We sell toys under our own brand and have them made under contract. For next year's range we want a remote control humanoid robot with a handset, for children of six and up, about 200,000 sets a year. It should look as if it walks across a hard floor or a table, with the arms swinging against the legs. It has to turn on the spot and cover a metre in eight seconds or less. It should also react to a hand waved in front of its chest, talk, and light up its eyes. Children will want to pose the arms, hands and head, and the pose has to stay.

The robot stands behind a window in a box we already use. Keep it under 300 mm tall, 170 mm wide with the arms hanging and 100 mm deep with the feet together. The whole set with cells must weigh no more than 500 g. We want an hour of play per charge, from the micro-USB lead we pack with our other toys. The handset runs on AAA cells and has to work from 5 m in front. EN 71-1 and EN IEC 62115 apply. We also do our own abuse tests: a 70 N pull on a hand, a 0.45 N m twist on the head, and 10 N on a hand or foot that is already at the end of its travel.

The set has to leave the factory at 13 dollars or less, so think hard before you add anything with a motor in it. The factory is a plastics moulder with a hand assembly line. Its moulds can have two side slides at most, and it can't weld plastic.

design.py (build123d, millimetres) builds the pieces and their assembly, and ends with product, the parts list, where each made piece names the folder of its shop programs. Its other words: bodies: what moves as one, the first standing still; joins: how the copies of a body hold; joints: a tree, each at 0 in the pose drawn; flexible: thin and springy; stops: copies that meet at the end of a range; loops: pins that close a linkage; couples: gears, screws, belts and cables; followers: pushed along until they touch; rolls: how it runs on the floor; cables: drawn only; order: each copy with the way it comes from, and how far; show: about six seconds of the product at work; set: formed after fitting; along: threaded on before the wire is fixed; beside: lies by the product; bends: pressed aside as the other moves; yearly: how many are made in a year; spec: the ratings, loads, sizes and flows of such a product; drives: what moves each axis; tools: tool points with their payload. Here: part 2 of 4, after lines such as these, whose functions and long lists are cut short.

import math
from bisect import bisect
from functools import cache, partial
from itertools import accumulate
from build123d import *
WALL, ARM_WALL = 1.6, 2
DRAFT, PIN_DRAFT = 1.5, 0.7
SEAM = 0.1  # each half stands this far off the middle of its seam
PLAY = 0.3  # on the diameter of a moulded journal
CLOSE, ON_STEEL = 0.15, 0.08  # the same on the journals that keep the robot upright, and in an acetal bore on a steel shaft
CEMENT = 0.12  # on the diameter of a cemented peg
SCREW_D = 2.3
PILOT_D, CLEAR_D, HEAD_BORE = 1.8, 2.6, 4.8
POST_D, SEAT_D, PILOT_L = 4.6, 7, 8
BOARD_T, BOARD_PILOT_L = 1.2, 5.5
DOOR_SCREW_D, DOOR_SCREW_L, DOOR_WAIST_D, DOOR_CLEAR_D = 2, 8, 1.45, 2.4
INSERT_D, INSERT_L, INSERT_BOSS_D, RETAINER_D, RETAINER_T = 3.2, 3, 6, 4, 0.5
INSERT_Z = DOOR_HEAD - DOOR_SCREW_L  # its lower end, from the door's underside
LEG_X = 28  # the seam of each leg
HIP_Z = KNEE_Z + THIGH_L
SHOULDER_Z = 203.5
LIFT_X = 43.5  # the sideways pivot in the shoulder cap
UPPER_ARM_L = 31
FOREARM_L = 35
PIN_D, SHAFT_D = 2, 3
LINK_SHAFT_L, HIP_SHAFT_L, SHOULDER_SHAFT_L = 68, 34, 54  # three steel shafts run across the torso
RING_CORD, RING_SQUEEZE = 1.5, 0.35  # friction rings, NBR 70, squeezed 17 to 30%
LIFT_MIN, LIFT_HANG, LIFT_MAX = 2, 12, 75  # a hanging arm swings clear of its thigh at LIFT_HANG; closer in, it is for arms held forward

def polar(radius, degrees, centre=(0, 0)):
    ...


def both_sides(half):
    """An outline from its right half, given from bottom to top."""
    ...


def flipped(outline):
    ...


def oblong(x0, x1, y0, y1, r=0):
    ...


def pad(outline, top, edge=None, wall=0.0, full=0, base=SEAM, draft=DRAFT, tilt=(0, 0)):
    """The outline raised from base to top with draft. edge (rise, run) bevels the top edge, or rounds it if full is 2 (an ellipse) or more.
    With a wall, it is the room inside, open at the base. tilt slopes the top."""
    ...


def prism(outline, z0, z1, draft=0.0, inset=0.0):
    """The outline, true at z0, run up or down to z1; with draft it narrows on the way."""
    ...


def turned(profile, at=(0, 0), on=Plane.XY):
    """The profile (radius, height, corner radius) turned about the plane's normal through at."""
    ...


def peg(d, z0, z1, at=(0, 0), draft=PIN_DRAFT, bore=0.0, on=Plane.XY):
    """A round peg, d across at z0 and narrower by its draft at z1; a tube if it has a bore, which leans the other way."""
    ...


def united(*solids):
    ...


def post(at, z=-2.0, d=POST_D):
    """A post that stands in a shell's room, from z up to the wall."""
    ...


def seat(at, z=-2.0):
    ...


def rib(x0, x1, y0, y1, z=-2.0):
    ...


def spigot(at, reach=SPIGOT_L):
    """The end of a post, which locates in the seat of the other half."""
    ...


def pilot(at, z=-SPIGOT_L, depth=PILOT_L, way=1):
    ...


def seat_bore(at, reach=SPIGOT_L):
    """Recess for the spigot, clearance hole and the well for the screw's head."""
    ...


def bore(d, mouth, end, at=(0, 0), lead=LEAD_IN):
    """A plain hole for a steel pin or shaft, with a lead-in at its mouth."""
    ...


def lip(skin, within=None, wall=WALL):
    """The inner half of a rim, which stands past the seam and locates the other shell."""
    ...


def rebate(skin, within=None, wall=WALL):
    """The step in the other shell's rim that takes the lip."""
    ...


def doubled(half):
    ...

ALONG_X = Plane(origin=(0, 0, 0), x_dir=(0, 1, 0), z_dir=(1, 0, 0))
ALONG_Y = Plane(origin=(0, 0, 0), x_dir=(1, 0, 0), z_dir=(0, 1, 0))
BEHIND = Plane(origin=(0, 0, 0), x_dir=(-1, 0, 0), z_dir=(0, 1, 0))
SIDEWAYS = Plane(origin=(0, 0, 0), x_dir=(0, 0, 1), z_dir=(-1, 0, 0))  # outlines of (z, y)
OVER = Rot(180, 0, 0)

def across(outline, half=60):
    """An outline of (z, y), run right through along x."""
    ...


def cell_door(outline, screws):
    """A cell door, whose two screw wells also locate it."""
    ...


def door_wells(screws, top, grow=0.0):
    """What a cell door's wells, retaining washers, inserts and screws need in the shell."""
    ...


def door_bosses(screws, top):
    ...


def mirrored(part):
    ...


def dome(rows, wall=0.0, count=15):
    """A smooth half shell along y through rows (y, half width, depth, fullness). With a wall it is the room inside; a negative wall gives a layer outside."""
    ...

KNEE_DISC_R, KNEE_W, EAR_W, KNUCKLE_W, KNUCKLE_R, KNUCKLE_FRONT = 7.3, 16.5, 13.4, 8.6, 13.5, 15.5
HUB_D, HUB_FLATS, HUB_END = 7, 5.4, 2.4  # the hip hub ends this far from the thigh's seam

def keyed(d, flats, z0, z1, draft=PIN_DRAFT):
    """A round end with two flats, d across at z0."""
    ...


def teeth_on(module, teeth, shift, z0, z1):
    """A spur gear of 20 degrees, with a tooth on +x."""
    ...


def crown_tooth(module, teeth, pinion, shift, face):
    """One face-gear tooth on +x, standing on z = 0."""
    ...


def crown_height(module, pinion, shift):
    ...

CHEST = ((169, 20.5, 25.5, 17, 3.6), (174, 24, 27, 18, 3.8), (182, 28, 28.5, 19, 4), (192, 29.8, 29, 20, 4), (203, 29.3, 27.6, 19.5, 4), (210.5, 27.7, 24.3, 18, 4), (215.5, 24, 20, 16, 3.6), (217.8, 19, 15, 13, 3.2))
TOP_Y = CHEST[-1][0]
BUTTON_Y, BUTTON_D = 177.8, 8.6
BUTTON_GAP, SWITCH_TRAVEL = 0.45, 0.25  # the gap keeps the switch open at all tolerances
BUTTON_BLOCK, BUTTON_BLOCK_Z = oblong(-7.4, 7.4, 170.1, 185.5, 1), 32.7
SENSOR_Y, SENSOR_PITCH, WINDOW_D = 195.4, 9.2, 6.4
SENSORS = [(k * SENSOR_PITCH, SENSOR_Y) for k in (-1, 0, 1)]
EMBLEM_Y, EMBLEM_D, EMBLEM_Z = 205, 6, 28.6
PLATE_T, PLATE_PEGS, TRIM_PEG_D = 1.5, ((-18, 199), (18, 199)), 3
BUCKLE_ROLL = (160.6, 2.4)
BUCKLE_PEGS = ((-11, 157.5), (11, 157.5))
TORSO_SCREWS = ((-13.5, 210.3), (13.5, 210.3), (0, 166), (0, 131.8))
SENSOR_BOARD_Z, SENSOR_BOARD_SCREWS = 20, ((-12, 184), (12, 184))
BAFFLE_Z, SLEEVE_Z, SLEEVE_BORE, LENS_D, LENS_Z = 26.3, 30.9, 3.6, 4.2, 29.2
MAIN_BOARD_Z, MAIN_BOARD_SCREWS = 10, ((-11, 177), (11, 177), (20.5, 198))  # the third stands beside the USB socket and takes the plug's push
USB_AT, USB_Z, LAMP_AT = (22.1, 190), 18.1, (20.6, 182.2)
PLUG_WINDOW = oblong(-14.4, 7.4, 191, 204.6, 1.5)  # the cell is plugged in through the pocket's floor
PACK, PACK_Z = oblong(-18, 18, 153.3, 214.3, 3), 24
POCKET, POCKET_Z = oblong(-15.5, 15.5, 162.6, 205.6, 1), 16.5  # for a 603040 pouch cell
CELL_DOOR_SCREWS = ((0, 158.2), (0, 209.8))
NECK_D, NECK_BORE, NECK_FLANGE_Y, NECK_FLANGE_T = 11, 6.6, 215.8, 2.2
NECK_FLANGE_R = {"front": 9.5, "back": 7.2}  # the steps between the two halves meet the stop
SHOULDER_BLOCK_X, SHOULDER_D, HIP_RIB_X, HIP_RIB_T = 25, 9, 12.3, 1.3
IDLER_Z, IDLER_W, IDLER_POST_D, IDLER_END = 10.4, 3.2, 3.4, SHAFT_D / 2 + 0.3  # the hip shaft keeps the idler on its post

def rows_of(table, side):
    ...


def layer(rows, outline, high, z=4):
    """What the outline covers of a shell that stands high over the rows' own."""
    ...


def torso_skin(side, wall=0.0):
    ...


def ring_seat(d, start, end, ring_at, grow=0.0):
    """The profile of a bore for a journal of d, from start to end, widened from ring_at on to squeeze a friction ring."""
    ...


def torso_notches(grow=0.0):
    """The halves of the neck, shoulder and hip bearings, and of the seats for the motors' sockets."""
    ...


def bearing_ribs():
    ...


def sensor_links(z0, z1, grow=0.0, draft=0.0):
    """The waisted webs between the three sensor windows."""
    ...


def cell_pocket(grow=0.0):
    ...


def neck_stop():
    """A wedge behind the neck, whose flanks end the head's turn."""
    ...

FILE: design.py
def make_torso_back():
    inside = [*bearing_ribs(), neck_stop(), *(seat(p) for p in TORSO_SCREWS), *(post(p, MAIN_BOARD_Z) for p in MAIN_BOARD_SCREWS),
              prism(oblong(-17.2, 17.2, 161.2, 207), POCKET_Z - 1.4, 30, -1), rib(-20, 20, 206, 220, PACK_Z - 3.1), rib(-20, 20, 150, 162, PACK_Z - 3.1), *door_bosses(CELL_DOOR_SCREWS, PACK_Z),
              rib(-1.8, 1.8, 206, 214, PACK_Z + INSERT_Z - 2), rib(-1.8, 1.8, 160, 163.5, PACK_Z + INSERT_Z - 2),  # tie the door's bosses
              post((0, HIP_Z), IDLER_END, IDLER_POST_D), rib(-0.6, 0.6, HIP_Z - 3.8, HIP_Z + 3.8, IDLER_Z + IDLER_W + 0.15)]
    x, y = USB_AT
    with BuildPart() as shell:
        add(torso_skin("back"))
        add(torso_skin("back", WALL).cut(*inside), mode=Mode.SUBTRACT)
        add(rebate(partial(torso_skin, "front")), mode=Mode.SUBTRACT)
        add([cell_pocket(), *door_wells(CELL_DOOR_SCREWS, PACK_Z), *torso_notches()], mode=Mode.SUBTRACT)
        add([*(seat_bore(p) for p in TORSO_SCREWS), *(pilot(p, MAIN_BOARD_Z, BOARD_PILOT_L) for p in MAIN_BOARD_SCREWS),
             prism(oblong(x - 1.8, x + 1.8, y - 4.35, y + 4.35, 0.4), 11, 25),  # clears the micro-USB B socket, 8 x 3, all round
             peg(2, 11, 25, LAMP_AT, 0), prism(PLUG_WINDOW, 13, 18)], mode=Mode.SUBTRACT)
    return shell.part


def make_cell_door():
    return cell_door(oblong(-17.6, 17.6, 153.7, 213.9, 2.8), CELL_DOOR_SCREWS)


PLATE_EDGE = both_sides([(6.4, 186), (15.1, 181), (20.6, 181), (25.1, 189.1), (29.6, 189.1), (28.4, 205, 30), (23.5, 222)])
PLATE_BACK = ((20.5, 170), (20, 207, 12), (7, 219.5), (7, 235), (-20, 235), (-20, 170))
PLATE_OVAL = both_sides([(13, 178, 0), (23.3, 188.5, 16), (23.3, 201, 16), (16.5, 208.5, 14), (0, 210.4, 60)])
PLATE_COLLAR = both_sides([(0, 212.3, 60), (13.6, 211.2, 0.6), (15.8, 225)])
PLATE_STRAP = ((17, 207.8), (19.8, 205.6), (21.8, 225), (18.4, 225))
SENSOR_FRAME, FRAME_Z = oblong(-15.2, 15.2, SENSOR_Y - 4.4, SENSOR_Y + 4.4, 0.6), 30.3
PLATE_NECK_D, BEZEL_D = 29, 8.2


def plate_neck(grow=0.0):
    return peg(PLATE_NECK_D + 2 * grow, TOP_Y - 3, 230, draft=0, on=ALONG_Y)


def make_chest_plate():
    chest = rows_of(CHEST, "front")
    with BuildPart() as plate:
        add(dome(chest, -PLATE_T))
        add([layer(chest, PLATE_OVAL, PLATE_T + 1.2), layer(chest, PLATE_COLLAR, PLATE_T + 0.9, 1)])
        add([layer(chest, turn(PLATE_STRAP), PLATE_T + 1.6, 1) for turn in (list, flipped)])
        add(prism(PLATE_EDGE, 2, 45), mode=Mode.INTERSECT)
        add([across(PLATE_BACK), dome(chest, -0.06), plate_neck()], mode=Mode.SUBTRACT)
        add([peg(TRIM_PEG_D, 25.3, 28.3, p, 0) for p in PLATE_PEGS])
        add([prism(SENSOR_FRAME, FRAME_Z, 35, -5).cut(*(peg(BEZEL_D, FRAME_Z - 1, FRAME_Z + 0.4, p, 5) for p in SENSORS)), peg(EMBLEM_D + CEMENT, EMBLEM_Z, 35, (0, EMBLEM_Y), 0), peg(2.6, 25, 30, (0, EMBLEM_Y), 0), *(peg(WINDOW_D + 0.2, 24, 33, p, 0) for p in SENSORS)], mode=Mode.SUBTRACT)
        add(sensor_links(24, 33, 0.1), mode=Mode.SUBTRACT)
    return plate.part


def make_emblem():
    r = EMBLEM_D / 2
    with BuildPart() as emblem:
        add(turned([(0, 0), (r - 0.3, 0), (r, 0.3), (r, 2.3, 0.6), (0, 2.7)]))
    return emblem.part


def make_sensor_window():
    """A dark lens that lets infrared through. It lies sunk in its sleeve, so that no light leaves its edge."""
    r, high = LENS_D / 2, SLEEVE_Z - LENS_Z
    with BuildPart() as window:
        add(turned([(0, 0), (r - 0.15, 0), (r, 0.15), (r, high - 0.6), (r / 2, high - 0.1, 4), (0, high - 0.1)]))
    return window.part


def make_sensor_baffle():
    """Opaque from the board to the outside of the chest: each emitter and the receiver has a chamber and a sleeve of its own."""
    half, roof = SENSOR_PITCH + 3.8, BAFFLE_Z - 1.3
    with BuildPart() as baffle:
        add(pad(oblong(-half, half, SENSOR_Y - 4.6, SENSOR_Y + 4.6, 2), BAFFLE_Z, base=SENSOR_BOARD_Z, draft=1))
        add([*(peg(WINDOW_D, BAFFLE_Z - 0.5, SLEEVE_Z, p) for p in SENSORS), *sensor_links(BAFFLE_Z - 0.5, FRAME_Z + 0.3, draft=PIN_DRAFT)])
        add([prism(oblong(x0, x1, SENSOR_Y - 3.4, SENSOR_Y + 3.4, 1), SENSOR_BOARD_Z - 1, roof, 1) for x0, x1 in ((1.2 - half, -5.4), (-3.9, 3.9), (5.4, half - 1.2))], mode=Mode.SUBTRACT)
        add([*(peg(SLEEVE_BORE, roof - 0.5, LENS_Z + 0.5, p) for p in SENSORS), *(bore(LENS_D + CEMENT, SLEEVE_Z, LENS_Z, p, 0.1) for p in SENSORS)], mode=Mode.SUBTRACT)
        add([peg(1.8, SENSOR_BOARD_Z + 0.8, SENSOR_BOARD_Z - 1.6, p, 0) for p in BAFFLE_PEGS])
    return baffle.part


def make_power_button():
    """z = 0 is the front of its flange."""
    r, stem = BUTTON_D / 2, SENSOR_BOARD_Z + SWITCH_H + BUTTON_GAP - BUTTON_BLOCK_Z + WALL
    with BuildPart() as button:
        add(turned([(0, stem), (1.3, stem), (1.4, 1.6), (r - 1.2, 1.6), (r - 1.1, -1), (r + 0.7, -1), (r + 0.7, 0), (r, 0), (r - 0.05, 2.4, 0.4), (3.2, 2.7), (3.1, 3.3, 0.3), (1.2, 3.4), (1, 3.1), (0, 3.1)]))
    return button.part


def make_buckle():
    """z = 0 is its back."""
    def roll(r, half):
        return turned([(0, -half - 0.2), (r, -half, 0.5), (r, half, 0.5), (0, half + 0.2)], BUCKLE_ROLL, ALONG_X) & prism(oblong(-20, 20, 150, 172), 2.4, 12)

    with BuildPart() as buckle:
        add(pad(both_sides([(5.3, 150.3, 0.5), (5.3, 154.4), (14, 154.8, 0.8), (10.3, 168.8, 0.8), (7.6, 168.8), (7, 167)]), 2.5, (0.5, 0.4), base=0))
        add([roll(6, 8.4), roll(6.7, 4.8) & prism(oblong(-9, 9, 155.2, 163.2), 0, 12, 2)])
        add(turned([(0, -6.9), (4.4, -6.7), (4.4, 6.7), (0, 6.9)], BUCKLE_ROLL, ALONG_X).fuse(prism(oblong(-6.9, 6.9, 156.1, 165.1), -1, 2.4)), mode=Mode.SUBTRACT)
        add([peg(TRIM_PEG_D, 0.5, -2.4, p, 0) for p in BUCKLE_PEGS])
    return buckle.part


# ---------------------------------------------------------------- gait mechanism

HIP_MODULE, IDLER_TEETH, SECTOR_TEETH, IDLER_SHIFT, SECTOR_FACE = 1, 10, 22, 0.3, 2
HIP_CRANK, SHOULDER_CRANK, CRANK_PIN_D, ARM_LINK_T = 10, 8.8, 3, 3
HIP_PLATE_X = crown_height(HIP_MODULE, IDLER_TEETH, IDLER_SHIFT)
SHOULDER_PLATE_X, CRANK_T = 19.4, 2
HIP_SLEEVE_X, SHOULDER_SLEEVE_X, SLEEVE_D = 3.4, 13, 6  # each pair of hubs runs on one shaft, whose ends also stop them inward
ARM_LINK_L = math.hypot(HIP_CRANK + SHOULDER_CRANK, SHOULDER_Z - HIP_Z)
ARM_LINK_LOW, ARM_LINK_HIGH = HIP_PLATE_X + CRANK_T + 0.2, SHOULDER_PLATE_X + CRANK_T + 0.2
ARM_LINK_BENDS = (29, 50)
CRANK_PIN_END = ARM_LINK_LOW - HIP_PLATE_X + ARM_LINK_T  # flush with the link's eye and clear of the torso's rib
CAP_SPIGOT_D, CAP_FLANGE_D, CAP_FLANGE_X, CAP_FLANGE_T = 8, 10.4, 35.2, 2.1


def crank_pin(x):
    r, z = CRANK_PIN_D / 2, CRANK_PIN_END
    return turned([(0, 1), (r, 1), (r - 0.04, z - 0.3), (r - 0.3, z), (0, z)], (x, 0))


def shaft_bore(mouth, floor):
    """A blind bore with draft, whose four straight lands bear on the shaft; the grooves between them hold grease."""
    lands = [prism(oblong(-x, x, -y, y), mouth - 1, floor + 1) for x, y in ((3, 0.5), (0.5, 3))]
    return [peg(SHAFT_D + 0.25, floor, mouth, draft=-0.6).cut(*lands), bore(SHAFT_D + ON_STEEL, mouth, floor)]


def make_hip_hub():
    """x to the rear; z = 0 is the root of its teeth, +z goes out to the thigh."""
    reach = HIP_MODULE * SECTOR_TEETH / 2 + SECTOR_FACE + 0.3
    sleeve, collar, floor, key, end = (x - HIP_PLATE_X for x in (HIP_SLEEVE_X, HIP_RIB_X - 0.15, HIP_SHAFT_L / 2 + 0.1, LEG_X - KNUCKLE_W, LEG_X - HUB_END))
    with BuildPart() as hub:
        add(peg(2 * reach, 0, CRANK_T, draft=0) & prism([(0, -4.4), (10, -8.6), (20, -16), (20, 16), (10, 8.6), (0, 4.4)], -1, 3))
        with Locations(OVER), PolarLocations(0, 5, -2 * 360 / SECTOR_TEETH, 5 * 360 / SECTOR_TEETH):
            add(crown_tooth(HIP_MODULE, SECTOR_TEETH, IDLER_TEETH, IDLER_SHIFT, SECTOR_FACE))
        add([peg(SLEEVE_D, 0.5, sleeve), peg(9.4, 0, collar), peg(HUB_D + 0.1, CRANK_T, key), keyed(HUB_D - 0.2, HUB_FLATS, key - 0.5, end), crank_pin(HIP_CRANK)])
        add([pilot((0, 0), end, 7.2, -1), *shaft_bore(sleeve, floor)], mode=Mode.SUBTRACT)
    return hub.part


def make_hip_idler():
    """z = 0 is its face toward the back wall."""
    length = IDLER_Z + IDLER_W - IDLER_END
    with BuildPart() as idler:
        add(teeth_on(HIP_MODULE, IDLER_TEETH, IDLER_SHIFT, 0, IDLER_W))
        add(peg(6.2, IDLER_W, length))
        add(peg(IDLER_POST_D + 0.5, -0.5, length + 0.5), mode=Mode.SUBTRACT)
    return idler.part


def make_shoulder_hub():
    """x to the rear; z = 0 is the back of its crank. The cap closes round its flange."""
    sleeve, collar, floor, journal, flange = (x - SHOULDER_PLATE_X for x in (SHOULDER_SLEEVE_X, SHOULDER_BLOCK_X - 0.15, SHOULDER_SHAFT_L / 2 + 0.1, LIFT_X + CAP_IN - 0.1, CAP_FLANGE_X))
    r, rim_r, end = CAP_SPIGOT_D / 2, CAP_FLANGE_D / 2, flange + CAP_FLANGE_T
    with BuildPart() as hub:
        add(prism([(-SHOULDER_CRANK - 2.8, -2.6, 2.4), (0, -4.4), (0, 4.4), (-SHOULDER_CRANK - 2.8, 2.6, 2.4)], 0, CRANK_T))
        add([peg(SLEEVE_D, 0.5, sleeve), peg(10.8, 0, collar), peg(SHOULDER_D, CRANK_T, journal), crank_pin(-SHOULDER_CRANK)])
        add(turned([(0, journal - 0.5), (r, journal - 0.5), (r, flange, 0.25), (rim_r, flange + 0.03), (rim_r - 0.025, end - 0.3), (rim_r - 0.3, end), (0, end)]))
        add([*shaft_bore(sleeve, floor), peg(3.8, end + 0.5, floor + 1.6)], mode=Mode.SUBTRACT)
    return hub.part


def arm_link_band(low, high):
    """The link's dog-leg seen from the side, between two heights over its back."""
    (a, b), step = ARM_LINK_BENDS, ARM_LINK_HIGH - ARM_LINK_LOW
    line = ((0, -10), (0, a), (step, b), (step, ARM_LINK_L + 10))
    return across([*((z + low, y) for z, y in line), *((z + high, y) for z, y in line[::-1])])


def make_arm_link():
    """From the crank behind the hip, at the origin, to the one ahead of the shoulder."""
    with BuildPart() as link:
        add([prism(oblong(-2.1, 2.1, 0, ARM_LINK_L), -1, 20), *(peg(6.2, -1, 20, (0, y), 0) for y in (0, ARM_LINK_L))])
        add(arm_link_band(0, ARM_LINK_T), mode=Mode.INTERSECT)
        add([peg(CRANK_PIN_D + 0.2, -1, 20, (0, y), 0) for y in (0, ARM_LINK_L)], mode=Mode.SUBTRACT)
    return link.part


# ---------------------------------------------------------------- head: x across, y up from the floor, z off the seam

HEAD = ((221, 9, 16, 9.5, 2.2), (223, 13, 19.6, 13, 2.2), (228, 17.8, 21, 17.5, 2.1), (236, 20.8, 20.8, 21, 2.2), (244, 21.3, 19.4, 22, 2.3), (251, 19.4, 17.4, 20.8, 2.3), (257, 15.4, 14, 16.8, 2.2), (260.7, 10.4, 9.6, 11, 2.2), (262.2, 5.8, 5.2, 6, 2))
EAR_X, EAR_Y, EAR_R, EAR_PEG_D, EAR_BACK = 19.4, 240, 9.6, 4, 1.5
BROW = both_sides([(4.5, 222.6), (11.5, 225.5, 2), (17.6, 233.5, 2), (18.3, 247, 1), (14, 254.3, 1), (7.4, 252.4), (0, 254, 14)])
BROW_T, VISOR_RIM, CHIN_Z = 1, 0.8, 22.4
CHEEK = ((3, 223.4), (10.8, 226, 2), (16.4, 233.2, 1), (13.5, 232, 1), (6.6, 229.6, 1), (2, 229.2))
VISOR = both_sides([(0, 234.3), (6.4, 232, 1), (12.7, 233.8, 1), (14.5, 244.2, 1), (10, 250, 0.6), (0, 248.2, 30)])
VISOR_FLANGE = both_sides([(12.5, 230.6, 3), (15.6, 244.5, 3), (10.5, 251.2, 2)])
VISOR_FACE, VISOR_BACK = 0.2, 2.8
CHIN = both_sides([(4.7, 221.2, 0.5), (2.9, 229.6, 0.5)])
CREST_TONGUE = 3  # half its width
HEAD_SCREWS = ((-9.6, 226.5), (9.6, 226.5))
EYE_BARS, EYE_Y = (3, 5.6, 8.2), 241
RECEIVER_AT = (7.4, 233.5)  # the handset's receiver looks out through the visor, under the left eye
EYE_BOARD_Z, EYE_SCREWS, EYE_MASK_T = 5.7, ((0, 227.4), (0, 254.2)), 1.2
SPEAKER_Y, SPEAKER_Z, SPEAKER_D, SPEAKER_H = 243, 10, 28, 5


@cache
def head_skin(side, wall=0.0):
    rows = rows_of(HEAD, side)
    skin = dome(rows, wall)
    if side == "front" and not wall:
        surround = layer(rows, BROW, BROW_T).fuse(*(layer(rows, turn(CHEEK), BROW_T + 0.6) for turn in (list, flipped)))
        skin = skin.fuse(surround.cut(prism(VISOR, 3, 30, -1, -VISOR_RIM)), pad(CHIN, CHIN_Z, (0.8, 1), base=9, draft=1))
    return skin & prism(oblong(wall - EAR_X, EAR_X - wall, 200, 280), -3, 40, 1)


def neck_stub(side):
    top, r, flange = HEAD[0][0] + 1, NECK_D / 2, NECK_FLANGE_R[side]
    low = NECK_FLANGE_Y - NECK_FLANGE_T
    stub = turned([(0, top), (r, top), (r, NECK_FLANGE_Y), (flange, NECK_FLANGE_Y - 0.1), (flange, low + 0.15), (0, low - 0.2)], on=ALONG_Y)
    return stub & prism(oblong(-20, 20, 200, 230), SEAM, 20)


def head_notches(grow=0.0):
    return [peg(NECK_BORE + 2 * grow, 210, HEAD[0][0] + 3, draft=0, on=ALONG_Y), prism(oblong(-CREST_TONGUE - 0.08, CREST_TONGUE + 0.08, 258, 266), -2, 1.55 + grow, 0, -grow),
            *(peg(EAR_PEG_D + CEMENT + 2 * grow, way * 16, way * 22, (EAR_Y, 0), 0, on=ALONG_X) for way in (1, -1))]


def head_webs():
    return [prism([(x - math.copysign(1.6, x), y - 1.6), (x + math.copysign(1.6, x), y + 1.6), (x + math.copysign(9, x), y - 3), (x + math.copysign(2, x), y - 8)], -2, 30, -PIN_DRAFT) for x, y in HEAD_SCREWS]


def make_head_front():
    inside = [*(post(p) for p in HEAD_SCREWS), *head_webs(), *(post(p, EYE_BOARD_Z + EYE_MASK_T) for p in EYE_SCREWS)]
    with BuildPart() as shell:
        add(head_skin("front"))
        add(neck_stub("front"))
        add(head_skin("front", WALL).cut(*inside), mode=Mode.SUBTRACT)
        add([lip(partial(head_skin, "front")), *(spigot(p) for p in HEAD_SCREWS)])
        add([*head_notches(), prism(VISOR, 7.5, 30), *(pilot(p) for p in HEAD_SCREWS), *(pilot(p, EYE_BOARD_Z + EYE_MASK_T, 6.3) for p in EYE_SCREWS)], mode=Mode.SUBTRACT)
    return shell.part


def make_head_back():
    r = SPEAKER_D / 2
    ring = turned([(r - 1.6, 30), (r - 1.3, SPEAKER_Z), (r + 0.1, SPEAKER_Z), (r + 0.25, SPEAKER_Z - 1.4), (r + 1.7, SPEAKER_Z - 1.4), (r + 2.1, 30)], (0, SPEAKER_Y))
    with BuildPart() as shell:
        add(head_skin("back"))
        add(neck_stub("back"))
        add(head_skin("back", WALL).cut(*(seat(p) for p in HEAD_SCREWS), *head_webs(), ring), mode=Mode.SUBTRACT)
        add(rebate(partial(head_skin, "front")), mode=Mode.SUBTRACT)
        add([*head_notches(), *(seat_bore(p) for p in HEAD_SCREWS)], mode=Mode.SUBTRACT)
        add([prism(oblong(-half, half, SPEAKER_Y + y - 1, SPEAKER_Y + y + 1, 0.95), 12, 30) for y, half in ((-7.2, 6.5), (-3.6, 9), (0, 10), (3.6, 9), (7.2, 6.5))], mode=Mode.SUBTRACT)
    return shell.part


def make_visor():
    rows = rows_of(HEAD, "front")
    with BuildPart() as visor:
        add(dome(rows, WALL + 0.06) & prism(VISOR_FLANGE, 6, 30))
        add(dome(rows, VISOR_FACE) & prism(VISOR, 6, 30, 0, 0.12))
        add(dome(rows, VISOR_BACK), mode=Mode.SUBTRACT)
    return visor.part


def make_eye_mask():
    """Shapes the eyes' light into bars; z = 0 lies on the eye board."""
    with BuildPart() as mask:
        add([pad(oblong(-11.5, 11.5, 236.6, 247, 2), 5.5, base=0), prism(oblong(-3, 3, EYE_SCREWS[0][1] - 3, EYE_SCREWS[1][1] + 2.6, 2.5), 0, EYE_MASK_T)])
        add([prism(oblong(way * 0.7, way * 10.2, 237.8, 245.7, 1), -1, 4.3, DRAFT) for way in (1, -1)], mode=Mode.SUBTRACT)
        add([prism(oblong(way * x - 0.7, way * x + 0.7, EYE_Y - 3, EYE_Y + 3), 3, 7) for way in (1, -1) for x in EYE_BARS], mode=Mode.SUBTRACT)
        add([peg(CLEAR_D, -1, 3, p, 0) for p in EYE_SCREWS], mode=Mode.SUBTRACT)
    return mask.part


def make_ear():
    r = EAR_PEG_D / 2
    with BuildPart() as ear:
        add(turned([(0, 3.6), (5.5, 2.5), (EAR_R - 1.5, 0.6), (EAR_R - 1.4, 0), (EAR_R, 0), (EAR_R - 0.1, 1.4, 1), (6.4, 4, 1.5), (4.9, 4.2), (4.4, 5.3, 0.8), (0, 5.6)], (EAR_BACK, 0)))
        add(turned([(r - 1, 4), (r - 0.9, -2.6), (r - 0.3, -2.6), (r - 0.03, -2.2), (r, 0), (r + 0.5, 0), (r + 0.6, 4)]))
    return ear.part


CREST, CREST_FOOT = both_sides([(5.8, -15.1, 0.6), (9.8, -10, 0.6), (9.8, 3, 6), (7.8, 14.6, 2)]), 257.3
CREST_SIDE = ((252, -17.6), (263.6, -12.6, 1), (265.7, -5, 8), (265.7, 4, 10), (260.5, 14.5, 3), (252, 17))
CREST_CHEEKS = ((-11, 250), (-10.3, 261.9), (-3.6, 266.3), (3.6, 266.3), (10.3, 261.9), (11, 250))


def crest_bed():
    """The top of the head, with z up and y to the rear."""
    return (Plane.XZ * dome(rows_of(HEAD, "front"), -0.05)).fuse(BEHIND * dome(rows_of(HEAD, "back"), -0.06))


def crest_body():
    front = Plane(origin=(0, -14, 260.3), x_dir=(1, 0, 0), z_dir=(0, -11.6, 5))
    body = prism(CREST, CREST_FOOT, 270, 1) & across(CREST_SIDE) & Plane.XZ * prism(CREST_CHEEKS, -30, 30)
    return body.cut(front * prism(both_sides([(4.2, -1.7, 0.5), (4.9, 0.8, 0.5), (3.4, 2.5, 0.5)]), -0.4, 2, -35))


def crest_tongue():
    return prism(oblong(-CREST_TONGUE, CREST_TONGUE, -1.5, 1.5), 259.3, 263.5)


def crest_seam():
    """The head's seam runs on over the crest."""
    return prism(oblong(-12, 12, -0.2, 0.2), CREST_FOOT, 270).cut(Pos(0, 0, -0.3) * crest_body())


def make_crest():
    with BuildPart() as crest:
        add(crest_body())
        add([crest_bed(), crest_seam()], mode=Mode.SUBTRACT)
        add(crest_tongue())
    return crest.part


# ---------------------------------------------------------------- shoulder cap: x outward from the lift pivot, y up, z off the seam

CAP_IN, CAP_Z = -13, 13
CAP_BEARING_END, CAP_RING_X = CAP_FLANGE_X + CAP_FLANGE_T - LIFT_X, -10.45  # it bears on the hub's neck, each side of the friction ring, and on the flange's rim
CAP = ((CAP_IN, -9.2, 3, 0.4), (-10, -14.4, 2), (5.5, -9.3, 14), (13.6, 1.5, 11), (8.5, 14.6, 9), (CAP_IN, 12.6, 2, 0.4))
CAP_PANEL = ((-11, -5, 1), (2, -4.5, 12), (8.6, 2, 6), (5.5, 10.3, 4.5), (-11, 9, 1))
CAP_RIDGE = ((CAP_IN + 0.5, 8), (4, 8), (8.5, 12, 2), (4.5, 15.6, 3), (CAP_IN + 0.5, 13.3, 1))
CAP_SCREWS = ((-8.6, 8.8), (-8.6, -9))
DISC_R, DISC_W, NECK_W = 10.4, 6, 5.5
TRUNNION_D, TRUNNION_END = 5, 10.5


@cache
def cap_skin(wall=0.0):
    skin = pad(CAP, CAP_Z, (5.5, 3.4), wall, 2.3)
    return skin if wall else skin.fuse(pad(CAP_PANEL, CAP_Z + 0.7, (0.6, 0.6), base=10), pad(CAP_RIDGE, 4.5, (1.2, 0.8), draft=3).cut(pad(CAP, CAP_Z, None, 0.8)))


def cap_notches(grow=0.0):
    """The slot whose ends stop the lift, and the bearing on the shoulder hub."""
    low, high = polar(NECK_W + 0.12, 180 + LIFT_MIN), polar(NECK_W + 0.12, LIFT_MAX)
    sweep = [low, polar(30, LIFT_MIN - 90, low), (35, -30), polar(30, LIFT_MAX - 90, high), high]
    return [prism(sweep, -2, DISC_W + 0.3 + grow, 1, -grow - 0.03), peg(CAP_SPIGOT_D + CLOSE + 2 * grow, CAP_IN - 1, CAP_BEARING_END + 0.2, draft=0, on=ALONG_X)]


@cache
def cap_helper(side):
    ring = TRUNNION_D + 2 * (RING_CORD - RING_SQUEEZE)
    groove, flange, rim_r, outer = CAP_SPIGOT_D / 2 + RING_CORD - RING_SQUEEZE, CAP_FLANGE_X - LIFT_X, (CAP_FLANGE_D + CLOSE) / 2, oblong(3, 20, 7, 20)
    inside = [rib(-20, flange - 0.2, -20, 20), *(rib(-10, CAP_BEARING_END - 0.15, way * 3.3, way * 6.6) for way in (1, -1)),
              *(post(p) if side == "front" else seat(p) for p in CAP_SCREWS), post((0, 0), DISC_W + 0.35, ring + 2.6)]
    with BuildPart() as shell:
        add(cap_skin())
        add(cap_skin(WALL).cut(*inside), mode=Mode.SUBTRACT)
        if side == "front":
            add(lip(cap_skin, outer))
        else:
            add(rebate(cap_skin, outer), mode=Mode.SUBTRACT)
        add([*cap_notches(), peg(TRUNNION_D + PLAY, DISC_W, TRUNNION_END + 0.4), peg(ring, DISC_W, DISC_W + 2.4)], mode=Mode.SUBTRACT)
        add([turned([(0, CAP_RING_X - 1.05), (groove, CAP_RING_X - 0.92), (groove, CAP_RING_X + 0.92), (0, CAP_RING_X + 1.05)], on=ALONG_X),
             turned([(0, flange - 0.2), (rim_r, flange - 0.1), (rim_r, CAP_BEARING_END + 0.3), (0, CAP_BEARING_END + 0.4)], on=ALONG_X)], mode=Mode.SUBTRACT)
        if side == "front":
            add([spigot(p) for p in CAP_SCREWS])
            add([pilot(p, depth=10.5) for p in CAP_SCREWS], mode=Mode.SUBTRACT)
        else:
            add([seat_bore(p) for p in CAP_SCREWS], mode=Mode.SUBTRACT)
    return shell.part


def make_left_cap_front():
    return cap_helper("front")


def make_right_cap_front():
    return mirrored(cap_helper("front"))


def make_right_cap_back():
    return cap_helper("back")


def make_left_cap_back():
    return mirrored(cap_helper("back"))


# ---------------------------------------------------------------- arm: x to the rear, y up from the link's upper pivot, z off the seam

ELBOW = (0, -UPPER_ARM_L)
BICEPS = ((-11, -15.5, 2), (-11, -22, 1.5), (-7, -24.6, 1, 0.5), (4, -26, 0, 0.5), (6.5, -36.5, 0.6, 0.5), (12, -34.5, 2), (12, -18.5, 4), (6.5, -15, 2))
BICEPS_W, ELBOW_R, ELBOW_W, ELBOW_GAP = 10.8, 6.4, 11.3, 4.8
FOREARM = ((-6, -7.6, 1), (-9.8, -12.5, 4), (-11, -19, 25), (-8.6, -FOREARM_L, 1.5, 0.5), (9.4, -FOREARM_L, 1.5), (12.6, -17, 20), (11.4, -7.8, 1.5))
FOREARM_W, FOREARM_TAPER = 12.6, 0.11
FOREARM_SCREW = (1, -24.5)
CUFF = oblong(-9.5, 10.4, -FOREARM_L + 0.3, -FOREARM_L + 2.8, 0.6)
WRIST_D, WRIST_BORE, WRIST_L, WRIST_FLANGE_D, WRIST_FLANGE_T = 7, 3.2, 4.4, 10.4, 1.8


@cache
def upper_arm_skin(side, wall=0.0):
    r, w = (DISC_R if side == "outer" else NECK_W + 0.2) - wall, DISC_W - wall
    head = turned([(0, -w), (r, 0.25 - w, 0.6), (r, w - 0.25, 0.6), (0, w)], on=ALONG_X) & prism(oblong(-20, 20, -20, NECK_W + 0.3 - wall), SEAM - bool(wall), 20, DRAFT)
    bodies = [head, pad(oblong(0.35 - DISC_W, DISC_W - 0.35, -21, 0.5 + wall), NECK_W, (2.6, 2.6), wall, 2), pad(BICEPS, BICEPS_W, (2, 2), wall, 2)]
    if wall < 0.5 or side == "outer":
        bodies.append(pad(oblong(-ELBOW_R, ELBOW_R, -UPPER_ARM_L - ELBOW_R, -18, ELBOW_R - 0.3), ELBOW_W, (1, 1), wall, 2))
    if wall < 0.5:
        bodies += [turned([(0, way * 5), (TRUNNION_D / 2 - wall, way * 5), (TRUNNION_D / 2 - wall, way * (TRUNNION_END - 0.4 - wall)), (TRUNNION_D / 2 - 0.4 - wall, way * (TRUNNION_END - wall)), (0, way * (TRUNNION_END + 0.1 - wall))], on=ALONG_X)
                   & prism(oblong(-20, 20, -5, 5), SEAM, 5) for way in (1, -1)]
    return united(*bodies)


def elbow_gap(grow=0.0):
    r = ELBOW_R + 0.3
    return prism([(-20, -55), (r, -55), (r, r - UPPER_ARM_L, r - 0.2), (-20, r - UPPER_ARM_L)], -2, ELBOW_GAP + grow, 1, -grow - 0.1)


def elbow_dish(grow=0.0):
    return turned([(0, ELBOW_W - 0.2 - grow), (2.9, ELBOW_W - 0.6 - grow), (3.7 + grow, ELBOW_W - 0.6 - grow), (4.4 + grow, ELBOW_W + 0.4), (0, ELBOW_W + 0.4)], ELBOW)


@cache
def upper_arm_helper(side):
    top = -8.5 if side == "outer" else -1  # the outer half's disc is stiff by itself
    stiffeners = [rib(-7, 7, -16.5, top, 2.5), rib(-0.9, 0.9, -19.7, -1), *(rib(way * 3.6, way * 5.6, -19.7, top) for way in (1, -1))]  # carry the neck on into the arm
    cheek = [post(ELBOW, d=TRUNNION_D), rib(-7, 7, -40, 4 - UPPER_ARM_L, 7.6)]
    with BuildPart() as shell:
        add(upper_arm_skin(side))
        add(upper_arm_skin(side, ARM_WALL).cut(*stiffeners, rib(3.5, 20, -50, 3.5 - UPPER_ARM_L), *(cheek if side == "outer" else [])), mode=Mode.SUBTRACT)
        if side == "outer":
            add(rebate(partial(upper_arm_skin, "inner"), oblong(-20, 20, -25, -9), ARM_WALL), mode=Mode.SUBTRACT)
        else:
            add(lip(partial(upper_arm_skin, "inner"), oblong(-20, 20, -25, -9), ARM_WALL))
        add([elbow_gap(), elbow_dish()], mode=Mode.SUBTRACT)
        add([prism(oblong(3.1 if side == "outer" else 4.6, 10, -2 - UPPER_ARM_L, -20, 1), -1, 8.4, DRAFT),  # cores out the elbow's guard
             prism(oblong(-7.4, 7.6, -1.5 - UPPER_ARM_L, -21), -1, ELBOW_GAP - 0.2, DRAFT)], mode=Mode.SUBTRACT)
        if side == "outer":
            add([peg(TRUNNION_D, SEAM, 6, ELBOW, -PIN_DRAFT), spigot(ELBOW)])
            add(pilot(ELBOW), mode=Mode.SUBTRACT)
        else:
            add(peg(SEAT_D, SEAM, 6, ELBOW, -PIN_DRAFT))
            add([seat_bore(ELBOW), prism(oblong(-3.8, 6, 4.1 - UPPER_ARM_L, -21, 0.8), -1, 8, DRAFT)], mode=Mode.SUBTRACT)
    return shell.part


def make_left_upper_arm_outer():
    return upper_arm_helper("outer")


def make_right_upper_arm_outer():
    return mirrored(upper_arm_helper("outer"))


def make_right_upper_arm_inner():
    return upper_arm_helper("inner")


def make_left_upper_arm_inner():
    return mirrored(upper_arm_helper("inner"))


@cache
def forearm_skin(wall=0.0):
    body = pad(FOREARM, FOREARM_W, (4.5, 3.6), wall, 1.5, tilt=(0, FOREARM_TAPER), draft=3)
    r = ELBOW_R - 0.1
    if wall > 0.5:
        return body
    body = body.fuse(pad([(-r + 0.6, -12), (r, -12), (r, r, r - 0.1), (-r, r, r - 0.1)], ELBOW_GAP - 0.2, (0.3, 0.3), wall, draft=1))
    return body if wall else body.fuse(pad(CUFF, FOREARM_W - FOREARM_TAPER * FOREARM_L + 0.9, (2.6, 0.4), draft=2))


def wrist_socket(grow=0.0):
    return turned(ring_seat(WRIST_D, WRIST_L + 1 - FOREARM_L, -FOREARM_L - 1, 2.1 - FOREARM_L, grow), on=ALONG_Y)


@cache
def forearm_helper(side):
    ring, below_elbow = TRUNNION_D + 2 * (RING_CORD - RING_SQUEEZE), oblong(-20, 20, 3 - FOREARM_L, -11)
    with BuildPart() as shell:
        add(forearm_skin())
        add(forearm_skin(ARM_WALL).cut(rib(-20, 20, -45, WRIST_L - FOREARM_L - 0.1), (post if side == "outer" else seat)(FOREARM_SCREW)), mode=Mode.SUBTRACT)
        if side == "outer":
            add([lip(forearm_skin, below_elbow, ARM_WALL), spigot(FOREARM_SCREW)])
            add([pilot(FOREARM_SCREW), peg(ring + 0.03, -1, 2.3), peg(TRUNNION_D + PLAY + 0.1, 0, 6, draft=0)], mode=Mode.SUBTRACT)
        else:
            add([rebate(forearm_skin, below_elbow, ARM_WALL), seat_bore(FOREARM_SCREW), peg(SEAT_D + PLAY + 0.2, -1, 6)], mode=Mode.SUBTRACT)
        add(wrist_socket(), mode=Mode.SUBTRACT)
    return shell.part


def make_left_forearm_outer():
    return forearm_helper("outer")


def make_right_forearm_outer():
    return mirrored(forearm_helper("outer"))


def make_right_forearm_inner():
    return forearm_helper("inner")


def make_left_forearm_inner():
    return mirrored(forearm_helper("inner"))


# ---------------------------------------------------------------- hand: outlines of (toward the back of the hand, up from the wrist)

HAND = ((-14, -0.2), (6, -0.8, 2), (11.5, -8, 5), (12, -18, 8), (8.8, -26.6, 4), (-5, -34.4, 3), (-14, -35))

HAND_W, HAND_TAPER = 13.2, (-0.03, 0.035)
GRIP = ((-8, 4), (-8.6, -6.5, 3), (-1, -10.5, 5), (3.6, -15.4, 4), (3.6, -22.3, 2), (-2, -26.6, 5), (-8.6, -29.8, 1.5), (-7.2, -42), (-25, -42), (-25, 4))
HAND_PLATE = both_sides([(6.5, -18.5, 1), (9, -14.5, 1), (7.5, -8.5, 1)])
KNUCKLE_DISC, KNUCKLE_DISC_R = (5.6, -23.6), 3
FINGER_GROOVES = (-6, 0, 6)
WRIST_WALL = 5  # the palm forms the wrist's face up to here
PALM = ((WRIST_WALL - 0.2, -0.5), (-8, -0.5, 1), (-8.4, -6.6, 3), (-1, -10.4, 5), (3.7, -15.4, 4), (3.7, -22.3, 2), (-2, -26.5, 5), (-8.9, -29.8, 1), (-8.6, -32.4, 0.4), (-7.1, -32.3, 0.4),
        (-7.2, -30.9), (-1.1, -28, 6), (5.4, -23.1, 4), (5.4, -14.7, 5), (0, -9, 6), (-6.7, -5.5, 1.5), (-6.3, -2.7, 0.5), (WRIST_WALL - 0.2, -2.7))
PALM_WEB = ((-7, -1.4), (4.6, -1.4), (4.6, -15), (-0.4, -9.9), (-7, -6.3))  # carries a pull from the wrist to the screws
PALM_W, PALM_FACE, PALM_BACK = 11, 4.1, 5.4
PALM_SCREWS = ((-6.4, -19), (6.4, -19))
THUMB_AT, THUMB_W, THUMB_RING, THUMB_PIN_L = (-6, -7), 3.2, 1.1, 20  # the ring's room
THUMB = ((-2.4, 2.65, 0.2), (-3, -1, 3), (-6.6, -7.5, 2), (-3.8, -16.4, 1), (-0.4, -15.6, 1), (-2.4, -8.4, 1.5), (3.4, 0, 2.6), (1.4, 2.75, 2))


@cache
def hand_skin(wall=0.0):
    half = pad(HAND, HAND_W, (1.8, 1.8), wall, 2, base=0, draft=0, tilt=HAND_TAPER)
    if wall:
        half = half & prism(oblong(-30, 30, -50, 10), 0, 30)
    return SIDEWAYS * doubled(half)


def wrist_opening(grow=0.0):
    return prism(oblong(-PALM_W - 0.5, PALM_W + 0.5, -3, 3), -12, WRIST_WALL + grow, 1.7, -grow / 3 - 0.3)


def knuckle_discs(grow=0.0):
    z, y = KNUCKLE_DISC
    face = HAND_W + HAND_TAPER[0] * z + HAND_TAPER[1] * y
    return [turned([(0, way * (face - 1)), (KNUCKLE_DISC_R, way * (face - 1)), (KNUCKLE_DISC_R - 0.1, way * (face + 0.8), 0.4), (1.7, way * (face + 0.8)), (1.4, way * (face + 0.4)), (0, way * (face + 0.7))], (y, z), ALONG_X) for way in (1, -1)]


def finger_grooves(grow=0.0):
    return [SIDEWAYS * prism([(4.2, -28.6), (-8, -35.5), (-7, -38), (9, -32), (9, -28.5)], x - 0.45 - grow, x + 0.45 + grow, inset=-grow) for x in FINGER_GROOVES]


def make_hand():
    """x across the fingers, z toward the back of the hand."""
    with BuildPart() as hand:
        add(hand_skin())
        add([pad(HAND_PLATE, 13, (0.7, 0.7), base=10.6), *knuckle_discs(), turned([(0, -10.8), (4.7, -10.3, 0.5), (4.7, 10.3, 0.5), (0, 10.8)], KNUCKLE_DISC[::-1], ALONG_X)])
        add([hand_skin(WALL).cut(*(post(p, PALM_BACK + 0.02) for p in PALM_SCREWS)), across(GRIP), wrist_opening()], mode=Mode.SUBTRACT)
        add(finger_grooves(), mode=Mode.SUBTRACT)
        add([pilot(p, PALM_BACK, 5.25) for p in PALM_SCREWS], mode=Mode.SUBTRACT)
    return hand.part


def palm_openings():
    """The slot for the thumb and the holes for the screws, all open toward -x."""
    x, y = THUMB_AT
    return [prism(oblong(-30, x + 3.3, y - 6, y + 3.1), -THUMB_W - 0.1, THUMB_W + THUMB_RING),
            *(peg(d, -30, end, p[::-1], 0, on=ALONG_X) for p in PALM_SCREWS for d, end in ((CLEAR_D, PALM_BACK + 1), (HEAD_BORE, PALM_FACE)))]


def wrist_core():
    return peg(WRIST_BORE + 0.5, 30, 0, draft=0.5, on=ALONG_Y)


def make_palm():
    """x toward the back of the hand, z across the fingers."""
    end, r = WRIST_L + 0.15, WRIST_D / 2
    with BuildPart() as palm:
        add(doubled(pad(PALM, PALM_W, base=0, draft=0.8, tilt=HAND_TAPER).fuse(peg(5, 0, PALM_W - 0.6, THUMB_AT), prism(PALM_WEB, 0, 1.5))))
        add(turned([(0, -1.5), (r + 1.1, -1.5), (r + 1.1, -0.2), (r, -0.1, 0.6), (r, end, 0.4), (WRIST_FLANGE_D / 2, end + 0.08), (WRIST_FLANGE_D / 2, end + WRIST_FLANGE_T - 0.1, 0.4), (0, end + WRIST_FLANGE_T)], on=ALONG_Y))
        add([*palm_openings(), wrist_core(), doubled(peg(PIN_D - 0.1, 0, PALM_W, THUMB_AT, -0.55))], mode=Mode.SUBTRACT)
    return palm.part


def make_thumb():
    with BuildPart() as thumb:
        add(doubled(pad(THUMB, THUMB_W, (0.5, 0.4), base=0, draft=1)))
        add(doubled(peg(PIN_D + 0.15, 0, THUMB_W + 1, draft=-PIN_DRAFT)), mode=Mode.SUBTRACT)
    return thumb.part


# ---------------------------------------------------------------- handset: x across, y up from the tips of the grips, z off the seam

PAD_BODY = both_sides([(9.8, 39.8, 1), (12.8, 32.6, 2), (47.5, 19.6, 6), (55.3, 26, 6), (50.3, 48, 40), (53.8, 67, 8), (44.5, 77.6, 3), (15.5, 84, 4, 0.6), (9.5, 77.2, 1, 0.6)])
PAD_GRIP = ((14, 38), (32, 0, 12), (49.6, 0, 10), (50.2, 38))
PAD_BUMP = ((14, 71), (44, 71), (34.5, 84.6, 14), (16.5, 86, 7))
PAD_FRONT, PANEL_Z, PAD_BACK, GRIP_BACK = 6.3, 7.7, 11, 13.5
KEY_X, KEY_Y, KEY_PITCH, KEY_D, BIG_KEY_D, KEY_TRAVEL = 24.6, 56.4, 12.7, 9.3, 13.5, 0.8
PANEL_R = 19.6
PAD_VALLEY = both_sides([(3, PANEL_Z - 0.4, 10), (14, PANEL_Z + 0.6)])  # runs down between the two key fields
PAD_PANEL = both_sides([(10.5, 41.4, 12), *((*polar(PANEL_R / math.cos(math.pi / 8), 45 * k - 112.5, (KEY_X, KEY_Y)), PANEL_R) for k in range(6)), (10.5, 73, 12)])
BIG_KEYS = [(way * KEY_X, KEY_Y) for way in (-1, 1)]
KEYS = [polar(KEY_PITCH, 90 * k, centre) for centre in BIG_KEYS for k in range(4)]
PILOT_LAMP, EMITTER_Y = (0, 66.3), 77
PAD_SCREWS, PAD_REACH = [(way * x, y) for way in (1, -1) for x, y in ((39.5, 13), (44, 32), (44.3, 68.5))], 4
PAD_BOARD_Z, PAD_BOARD_SCREWS = 0.25, ((-6, 47), (6, 47))
MAT_D, MAT_T, MAT_HIGH, MAT_PEG_R = 33, 1, 3.6, 13
PILL_D, PILL_T = 2.5, 0.5
BAY_Y, BAY_L, BAY_PITCH, BAY_FLOOR, BAY_TOP = 58.5, 48.4, 10.6, 4.4, 15.3  # three AAA cells, 10.5 x 44.5
BAY_BULGE, BAY_SCREWS = oblong(-35.5, 35.5, 40, 77, 3), ((-29.8, BAY_Y), (29.8, BAY_Y))
CONTACT_T, CONTACT_W, CONTACT_H, BAY_FLOOR_T = 0.3, 9.6, BAY_TOP - 0.1 - BAY_FLOOR, 1.4
TAG_W, TAG_R, TAG_FOOT = 3, 0.3, 1.6  # each tag goes through the bay's floor and is bent over
TAG_BEND = CONTACT_H + BAY_FLOOR_T + 0.03 - TAG_R
CONTACT_FACE = BAY_L / 2 - 0.02 - CONTACT_T
SPRING_D, SPRING_WIRE, SPRING_COILS, SPRING_FREE = 4, 0.4, 3, 5.6  # 2 to 4.3 N on cells of 43.3 to 44.5
# each contact: the end of the bay, the cell or pair of cells that it meets, and how many
CONTACTS = ((-1, -1, 1), (-1, 0.5, 2), (1, -0.5, 2), (1, 1, 1))


@cache
def handset_skin(side, wall=0.0):
    if side == "front":
        bodies = [pad(PAD_BODY, PAD_FRONT, (3.6, 2.6), wall, 2), pad(PAD_PANEL, PANEL_Z - 0.6 * wall, (1, 1) if wall < 1 else None, 0.4 * wall, base=3.5, draft=2)]
        bodies[1] = bodies[1].cut(Pos(0, 0, -wall) * Plane.XZ.location * prism(PAD_VALLEY, -90, 0))
        grip, bump = dict(top=5.2, edge=(4.4, 5.5)), dict(top=4.2, edge=(3, 2.4))
    else:
        bodies = [pad(PAD_BODY, PAD_BACK, (6, 2.8), wall, 2), pad(BAY_BULGE, BAY_TOP, None, wall, base=3, draft=1)]
        grip, bump = dict(top=GRIP_BACK, edge=(5, 5.5)), dict(top=7.4, edge=(4, 2.4))
    for turn in (list, flipped):
        bodies += [pad(turn(PAD_GRIP), wall=wall, full=2, **grip), pad(turn(PAD_BUMP), wall=wall, full=2, **bump)]
    if not wall:
        bodies.append(turned([(0, EMITTER_Y - 1), (3.2, EMITTER_Y - 1), (3, EMITTER_Y + 1.4, 0.4), (0, EMITTER_Y + 1.5)], on=ALONG_Y) & prism(oblong(-5, 5, 70, 90), SEAM, 5))
    return united(*bodies)


def emitter_notch(grow=0.0):
    return turned([(0, 73), (2.05 + grow, 73), (2.05 + grow, EMITTER_Y + 0.1), (1.6 + grow, EMITTER_Y + 0.15), (1.6 + grow, 82), (0, 82)], on=ALONG_Y)


def make_handset_front():
    board_top = PAD_BOARD_Z + BOARD_T
    inside = [*(post(p) for p in PAD_SCREWS), *(post(p, board_top) for p in PAD_BOARD_SCREWS), *(post(polar(MAT_PEG_R, 45 + 90 * k, c), board_top, 2.4) for c in BIG_KEYS for k in range(4))]
    with BuildPart() as shell:
        add(handset_skin("front"))
        add(handset_skin("front", WALL).cut(*inside), mode=Mode.SUBTRACT)
        add([lip(partial(handset_skin, "back")), *(spigot(p, PAD_REACH) for p in PAD_SCREWS)])
        add([emitter_notch(), *(pilot(p, -PAD_REACH, 7) for p in PAD_SCREWS), *(pilot(p, board_top, 5.3) for p in PAD_BOARD_SCREWS), peg(1.2, 4, 9, PILOT_LAMP, 0),
             *(peg(KEY_D + PLAY, 4, 9, p, 0) for p in KEYS), *(peg(BIG_KEY_D + PLAY, 4, 9, p, 0) for p in BIG_KEYS)], mode=Mode.SUBTRACT)
    return shell.part


def bay(grow=0.0):
    half = 1.5 * BAY_PITCH + 0.1
    return prism(oblong(-BAY_L / 2, BAY_L / 2, BAY_Y - half, BAY_Y + half), BAY_FLOOR - grow, BAY_TOP + 1, -PIN_DRAFT, -grow)


def contact_tags(cells):
    return [(k - (cells - 1) / 2) * BAY_PITCH for k in range(cells)]


def make_handset_back():
    inside = [*(seat(p) for p in PAD_SCREWS), prism(oblong(-BAY_L / 2 - 1.4, BAY_L / 2 + 1.4, 40.8, 76.2), BAY_FLOOR - BAY_FLOOR_T, 20, -PIN_DRAFT), *door_bosses(BAY_SCREWS, BAY_TOP),
              *(rib(way * BAY_L / 2, way * 40, BAY_Y - 3.5, BAY_Y + 3.5, 12.3) for way in (1, -1)), *(rib(way * BAY_L / 2, way * 29, BAY_Y - 1.8, BAY_Y + 1.8, BAY_TOP + INSERT_Z - 2) for way in (1, -1))]
    tags = [(end, BAY_Y + place * BAY_PITCH + y) for end, place, cells in CONTACTS for y in contact_tags(cells)]
    slots = [prism(oblong(-end * (BAY_L / 2 - 0.8), -end * (BAY_L / 2 - 0.01), y - (TAG_W + PLAY) / 2, y + (TAG_W + PLAY) / 2), 2, BAY_FLOOR + 0.5) for end, y in tags]
    with BuildPart() as shell:
        add(handset_skin("back"))
        add(handset_skin("back", WALL).cut(*inside), mode=Mode.SUBTRACT)
        add(rebate(partial(handset_skin, "back")), mode=Mode.SUBTRACT)
        add([peg(3, -PAD_BOARD_Z, 14.2, (way * 31, KEY_Y + y), -PIN_DRAFT) for way in (1, -1) for y in (-8, 11.5)])  # carry the board under the keys
        add([bay(), *door_wells(BAY_SCREWS, BAY_TOP), emitter_notch(), *(seat_bore(p, PAD_REACH) for p in PAD_SCREWS)], mode=Mode.SUBTRACT)
        add(slots, mode=Mode.SUBTRACT)
    return shell.part


def make_handset_door():
    return cell_door(oblong(-35.1, 35.1, 40.4, 76.6, 2.8), BAY_SCREWS)


def key_helper(d):
    """z = 0 is the front of its flange."""
    r, stem = d / 2, PAD_BOARD_Z + BOARD_T + MAT_HIGH - PANEL_Z + WALL
    with BuildPart() as key:
        add(turned([(0, stem), (1.2, stem), (1.3, 1.9), (r - 1.2, 1.9), (r - 1.1, -0.9), (r + 0.55, -0.9), (r + 0.55, 0), (r, 0), (r - 0.06, 3.2, 1.2), (r - 2, 3.4, 3), (0, 3.2)]))
    return key.part


def make_key():
    return key_helper(KEY_D)


def make_big_key():
    return key_helper(BIG_KEY_D)


def mat_domes():
    return [(0, 0), *(polar(KEY_PITCH, 90 * k) for k in range(4))]


def make_pill():
    with BuildPart() as pill:
        Cylinder(PILL_D / 2, PILL_T, align=(Align.CENTER, Align.CENTER, Align.MIN))
    return pill.part


def make_key_mat():
    """Five domes, each moulded over a carbon pill that bridges a pair of pads."""
    with BuildPart() as mat:
        add(peg(MAT_D + 1, 0, MAT_T, draft=0))
        add([turned([(0, 0.5), (3.8, 0.5), (3.7, MAT_T + 0.2), (2.1, 2.6), (2, MAT_HIGH), (0, MAT_HIGH)], p) for p in mat_domes()])
        add([turned([(0, -1), (3.1, -1), (3.1, 0.8), (1.8, 1.95), (1.75, KEY_TRAVEL + 0.2), (0, KEY_TRAVEL + 0.2)], p) for p in mat_domes()], mode=Mode.SUBTRACT)
        add([Pos(*p, KEY_TRAVEL) * make_pill() for p in mat_domes()], mode=Mode.SUBTRACT)
        with PolarLocations(MAT_PEG_R, 4, 45):
            Cylinder(1.25, 5, mode=Mode.SUBTRACT)
    return mat.part


def contact_helper(cells, flat=False):
    """A plate with a tag under each cell: y runs from its top edge to the bay's floor. flat: as stamped, before its tags are bent over."""
    reach = TAG_BEND + flat * (math.pi / 2 * (TAG_R + CONTACT_T / 2) + TAG_FOOT)
    with BuildPart() as contact:
        with BuildSketch():
            Rectangle(CONTACT_W + (cells - 1) * BAY_PITCH, CONTACT_H, align=(Align.CENTER, Align.MIN))
            with Locations(*[(x, 0) for x in contact_tags(cells)]):
                Rectangle(TAG_W, reach, align=(Align.CENTER, Align.MIN))
        extrude(amount=CONTACT_T)
        for x in () if flat else contact_tags(cells):
            root = Face(Wire.make_polygon([(x + u * TAG_W / 2, TAG_BEND, z) for u, z in ((-1, 0), (1, 0), (1, CONTACT_T), (-1, CONTACT_T))]))
            hinge = Axis((0, TAG_BEND, CONTACT_T + TAG_R), (1, 0, 0))
            add([Solid.revolve(root, 90, hinge), Solid.extrude(root, (0, TAG_FOOT, 0)).rotate(hinge, 90)])
    return contact.part


def make_end_contact():
    return contact_helper(1)


def make_bridge_contact():
    return contact_helper(2)


def make_cell_spring():
    with BuildPart() as spring:
        add(peg(SPRING_D, 0, 2 * CONTACT_FACE - AAA_L, draft=0, bore=SPRING_D - 2 * SPRING_WIRE))
    return spring.part


# ---------------------------------------------------------------- boards, bare

# sockets on the main board, and wire pads on the backs of the others
SOCKETS = {"left motor": (3.6, 176.4), "right motor": (-3.6, 176.4), "sensors": (0, 184), "eyes": (-3.5, 197.7), "speaker": (3.2, 197.7), "cell": (11.4, 196.8)}
PLUG_H, MOTOR_PLUG_H, CELL_PLUG_L = 6.3, 8, 12  # JST SH and PH upright, XH lying
SENSOR_PADS, EYE_PADS, PAD_PITCH = (0, 187.5), (-7, 233.2), 1.6
PAD_SOCKET = (32, 43)  # on the back of the handset's board
MAIN_BOARD = ((-15.5, 173, 1), (15.5, 173, 1), (24.2, 183.4, 1), (25.2, 188, 1), (25.2, 195.6, 1), (17, 201.5, 1), (-23.3, 201.5, 1), (-25.2, 193.5, 1), (-25.2, 188, 1), (-24.2, 183.4, 1))
SENSOR_BOARD = oblong(-15.8, 15.8, 173.4, 201, 2)
BAFFLE_PEGS = [(way * 4.65, SENSOR_Y + way * 3.4) for way in (1, -1)]
EYE_BOARD = both_sides([(3.4, 224.2, 1), (3.4, 230, 1), (14, 230, 1), (14, 249, 1), (3.4, 249, 1), (3.4, 257.2, 1)])
PAD_BOARD = both_sides([(11, 43, 1), (17, 38, 1), (41, 38, 4), (41.4, 62, 2), (36, 74, 2)])


def board_helper(outline, screws, pegs=()):
    with BuildPart() as board:
        add(prism(outline, 0, BOARD_T))
        add([*(peg(CLEAR_D, -1, 3, p, 0) for p in screws), *(peg(2, -1, 3, p, 0) for p in pegs)], mode=Mode.SUBTRACT)
    return board.part


def make_main_board():
    """Its parts face the chest; socket and charge lamp face the back."""
    return board_helper(MAIN_BOARD, flipped(MAIN_BOARD_SCREWS))


def make_sensor_board():
    return board_helper(SENSOR_BOARD, SENSOR_BOARD_SCREWS, BAFFLE_PEGS)


def make_eye_board():
    return board_helper(EYE_BOARD, EYE_SCREWS)


def make_handset_board():
    return board_helper(PAD_BOARD, PAD_BOARD_SCREWS)


# ---------------------------------------------------------------- bought parts

SWITCH_W, SWITCH_H, SWITCH_BODY_H, SWITCH_BUTTON_D = 6, 7, 3.5, 3.5
CELL_L, CELL_W, CELL_T, CELL_PAD_T = 41.5, 30, 6, 2.2
CELL_Y, CELL_PAD_Y, CELL_Z = 184, 178, PACK_Z - CELL_T  # the pad, squeezed by a third, holds the cell against the door and clear of its socket
AAA_D, AAA_L = 10.3, 44.3
TIE_BUNDLE, TIE_W, TIE_T, TIE_HEAD, TIE_Y = 2.8, 2.5, 1, (5, 4.7, 3.6), 225.1


@cache
def make_screw(length):
    r = SCREW_D / 2
    with BuildPart() as screw:
        add(turned([(0, -length), (0.25, -length), (r, 1.84 - length), (r, 0), (2.2, 0), (2.2, 1.1, 0.4), (1.45, 1.9, 0.6), (0, 1.9)]))
        with Locations((0, 0, 1.9)):
            Box(2.4, 0.5, 2, mode=Mode.SUBTRACT)
            Box(0.5, 2.4, 2, mode=Mode.SUBTRACT)
    return screw.part


def make_pin(d, length):
    """The knurls of shin and thumb pins are drawn plain"""
    with BuildPart() as pin:
        Cylinder(d / 2, length, align=(Align.CENTER, Align.CENTER, Align.MIN))
        chamfer(pin.edges().filter_by(GeomType.CIRCLE), d / 10)
    return pin.part


def make_ring(inside, cord):
    with BuildPart() as ring:
        Torus((inside + cord) / 2, cord / 2)
    return ring.part


def make_door_screw():
    r, waist, thread = DOOR_SCREW_D / 2, DOOR_WAIST_D / 2, INSERT_L - DOOR_SCREW_L
    with BuildPart() as screw:
        add(turned([(0, -DOOR_SCREW_L), (r - 0.25, -DOOR_SCREW_L), (r, 0.25 - DOOR_SCREW_L), (r, thread), (waist, thread), (waist, 0), (2, 0), (2, 1, 0.4), (1.3, 1.6, 0.6), (0, 1.6)]))
        with Locations((0, 0, 1.6)):
            Box(2.1, 0.5, 2, mode=Mode.SUBTRACT)
            Box(0.5, 2.1, 2, mode=Mode.SUBTRACT)
    return screw.part


def make_retainer():
    with BuildPart() as washer:
        add(peg(RETAINER_D, 0, RETAINER_T, draft=0, bore=DOOR_WAIST_D + 0.1))
    return washer.part


def make_insert():
    """Its knurl is drawn plain"""
    with BuildPart() as insert:
        add(peg(INSERT_D, 0, INSERT_L, draft=0, bore=DOOR_SCREW_D))
    return insert.part
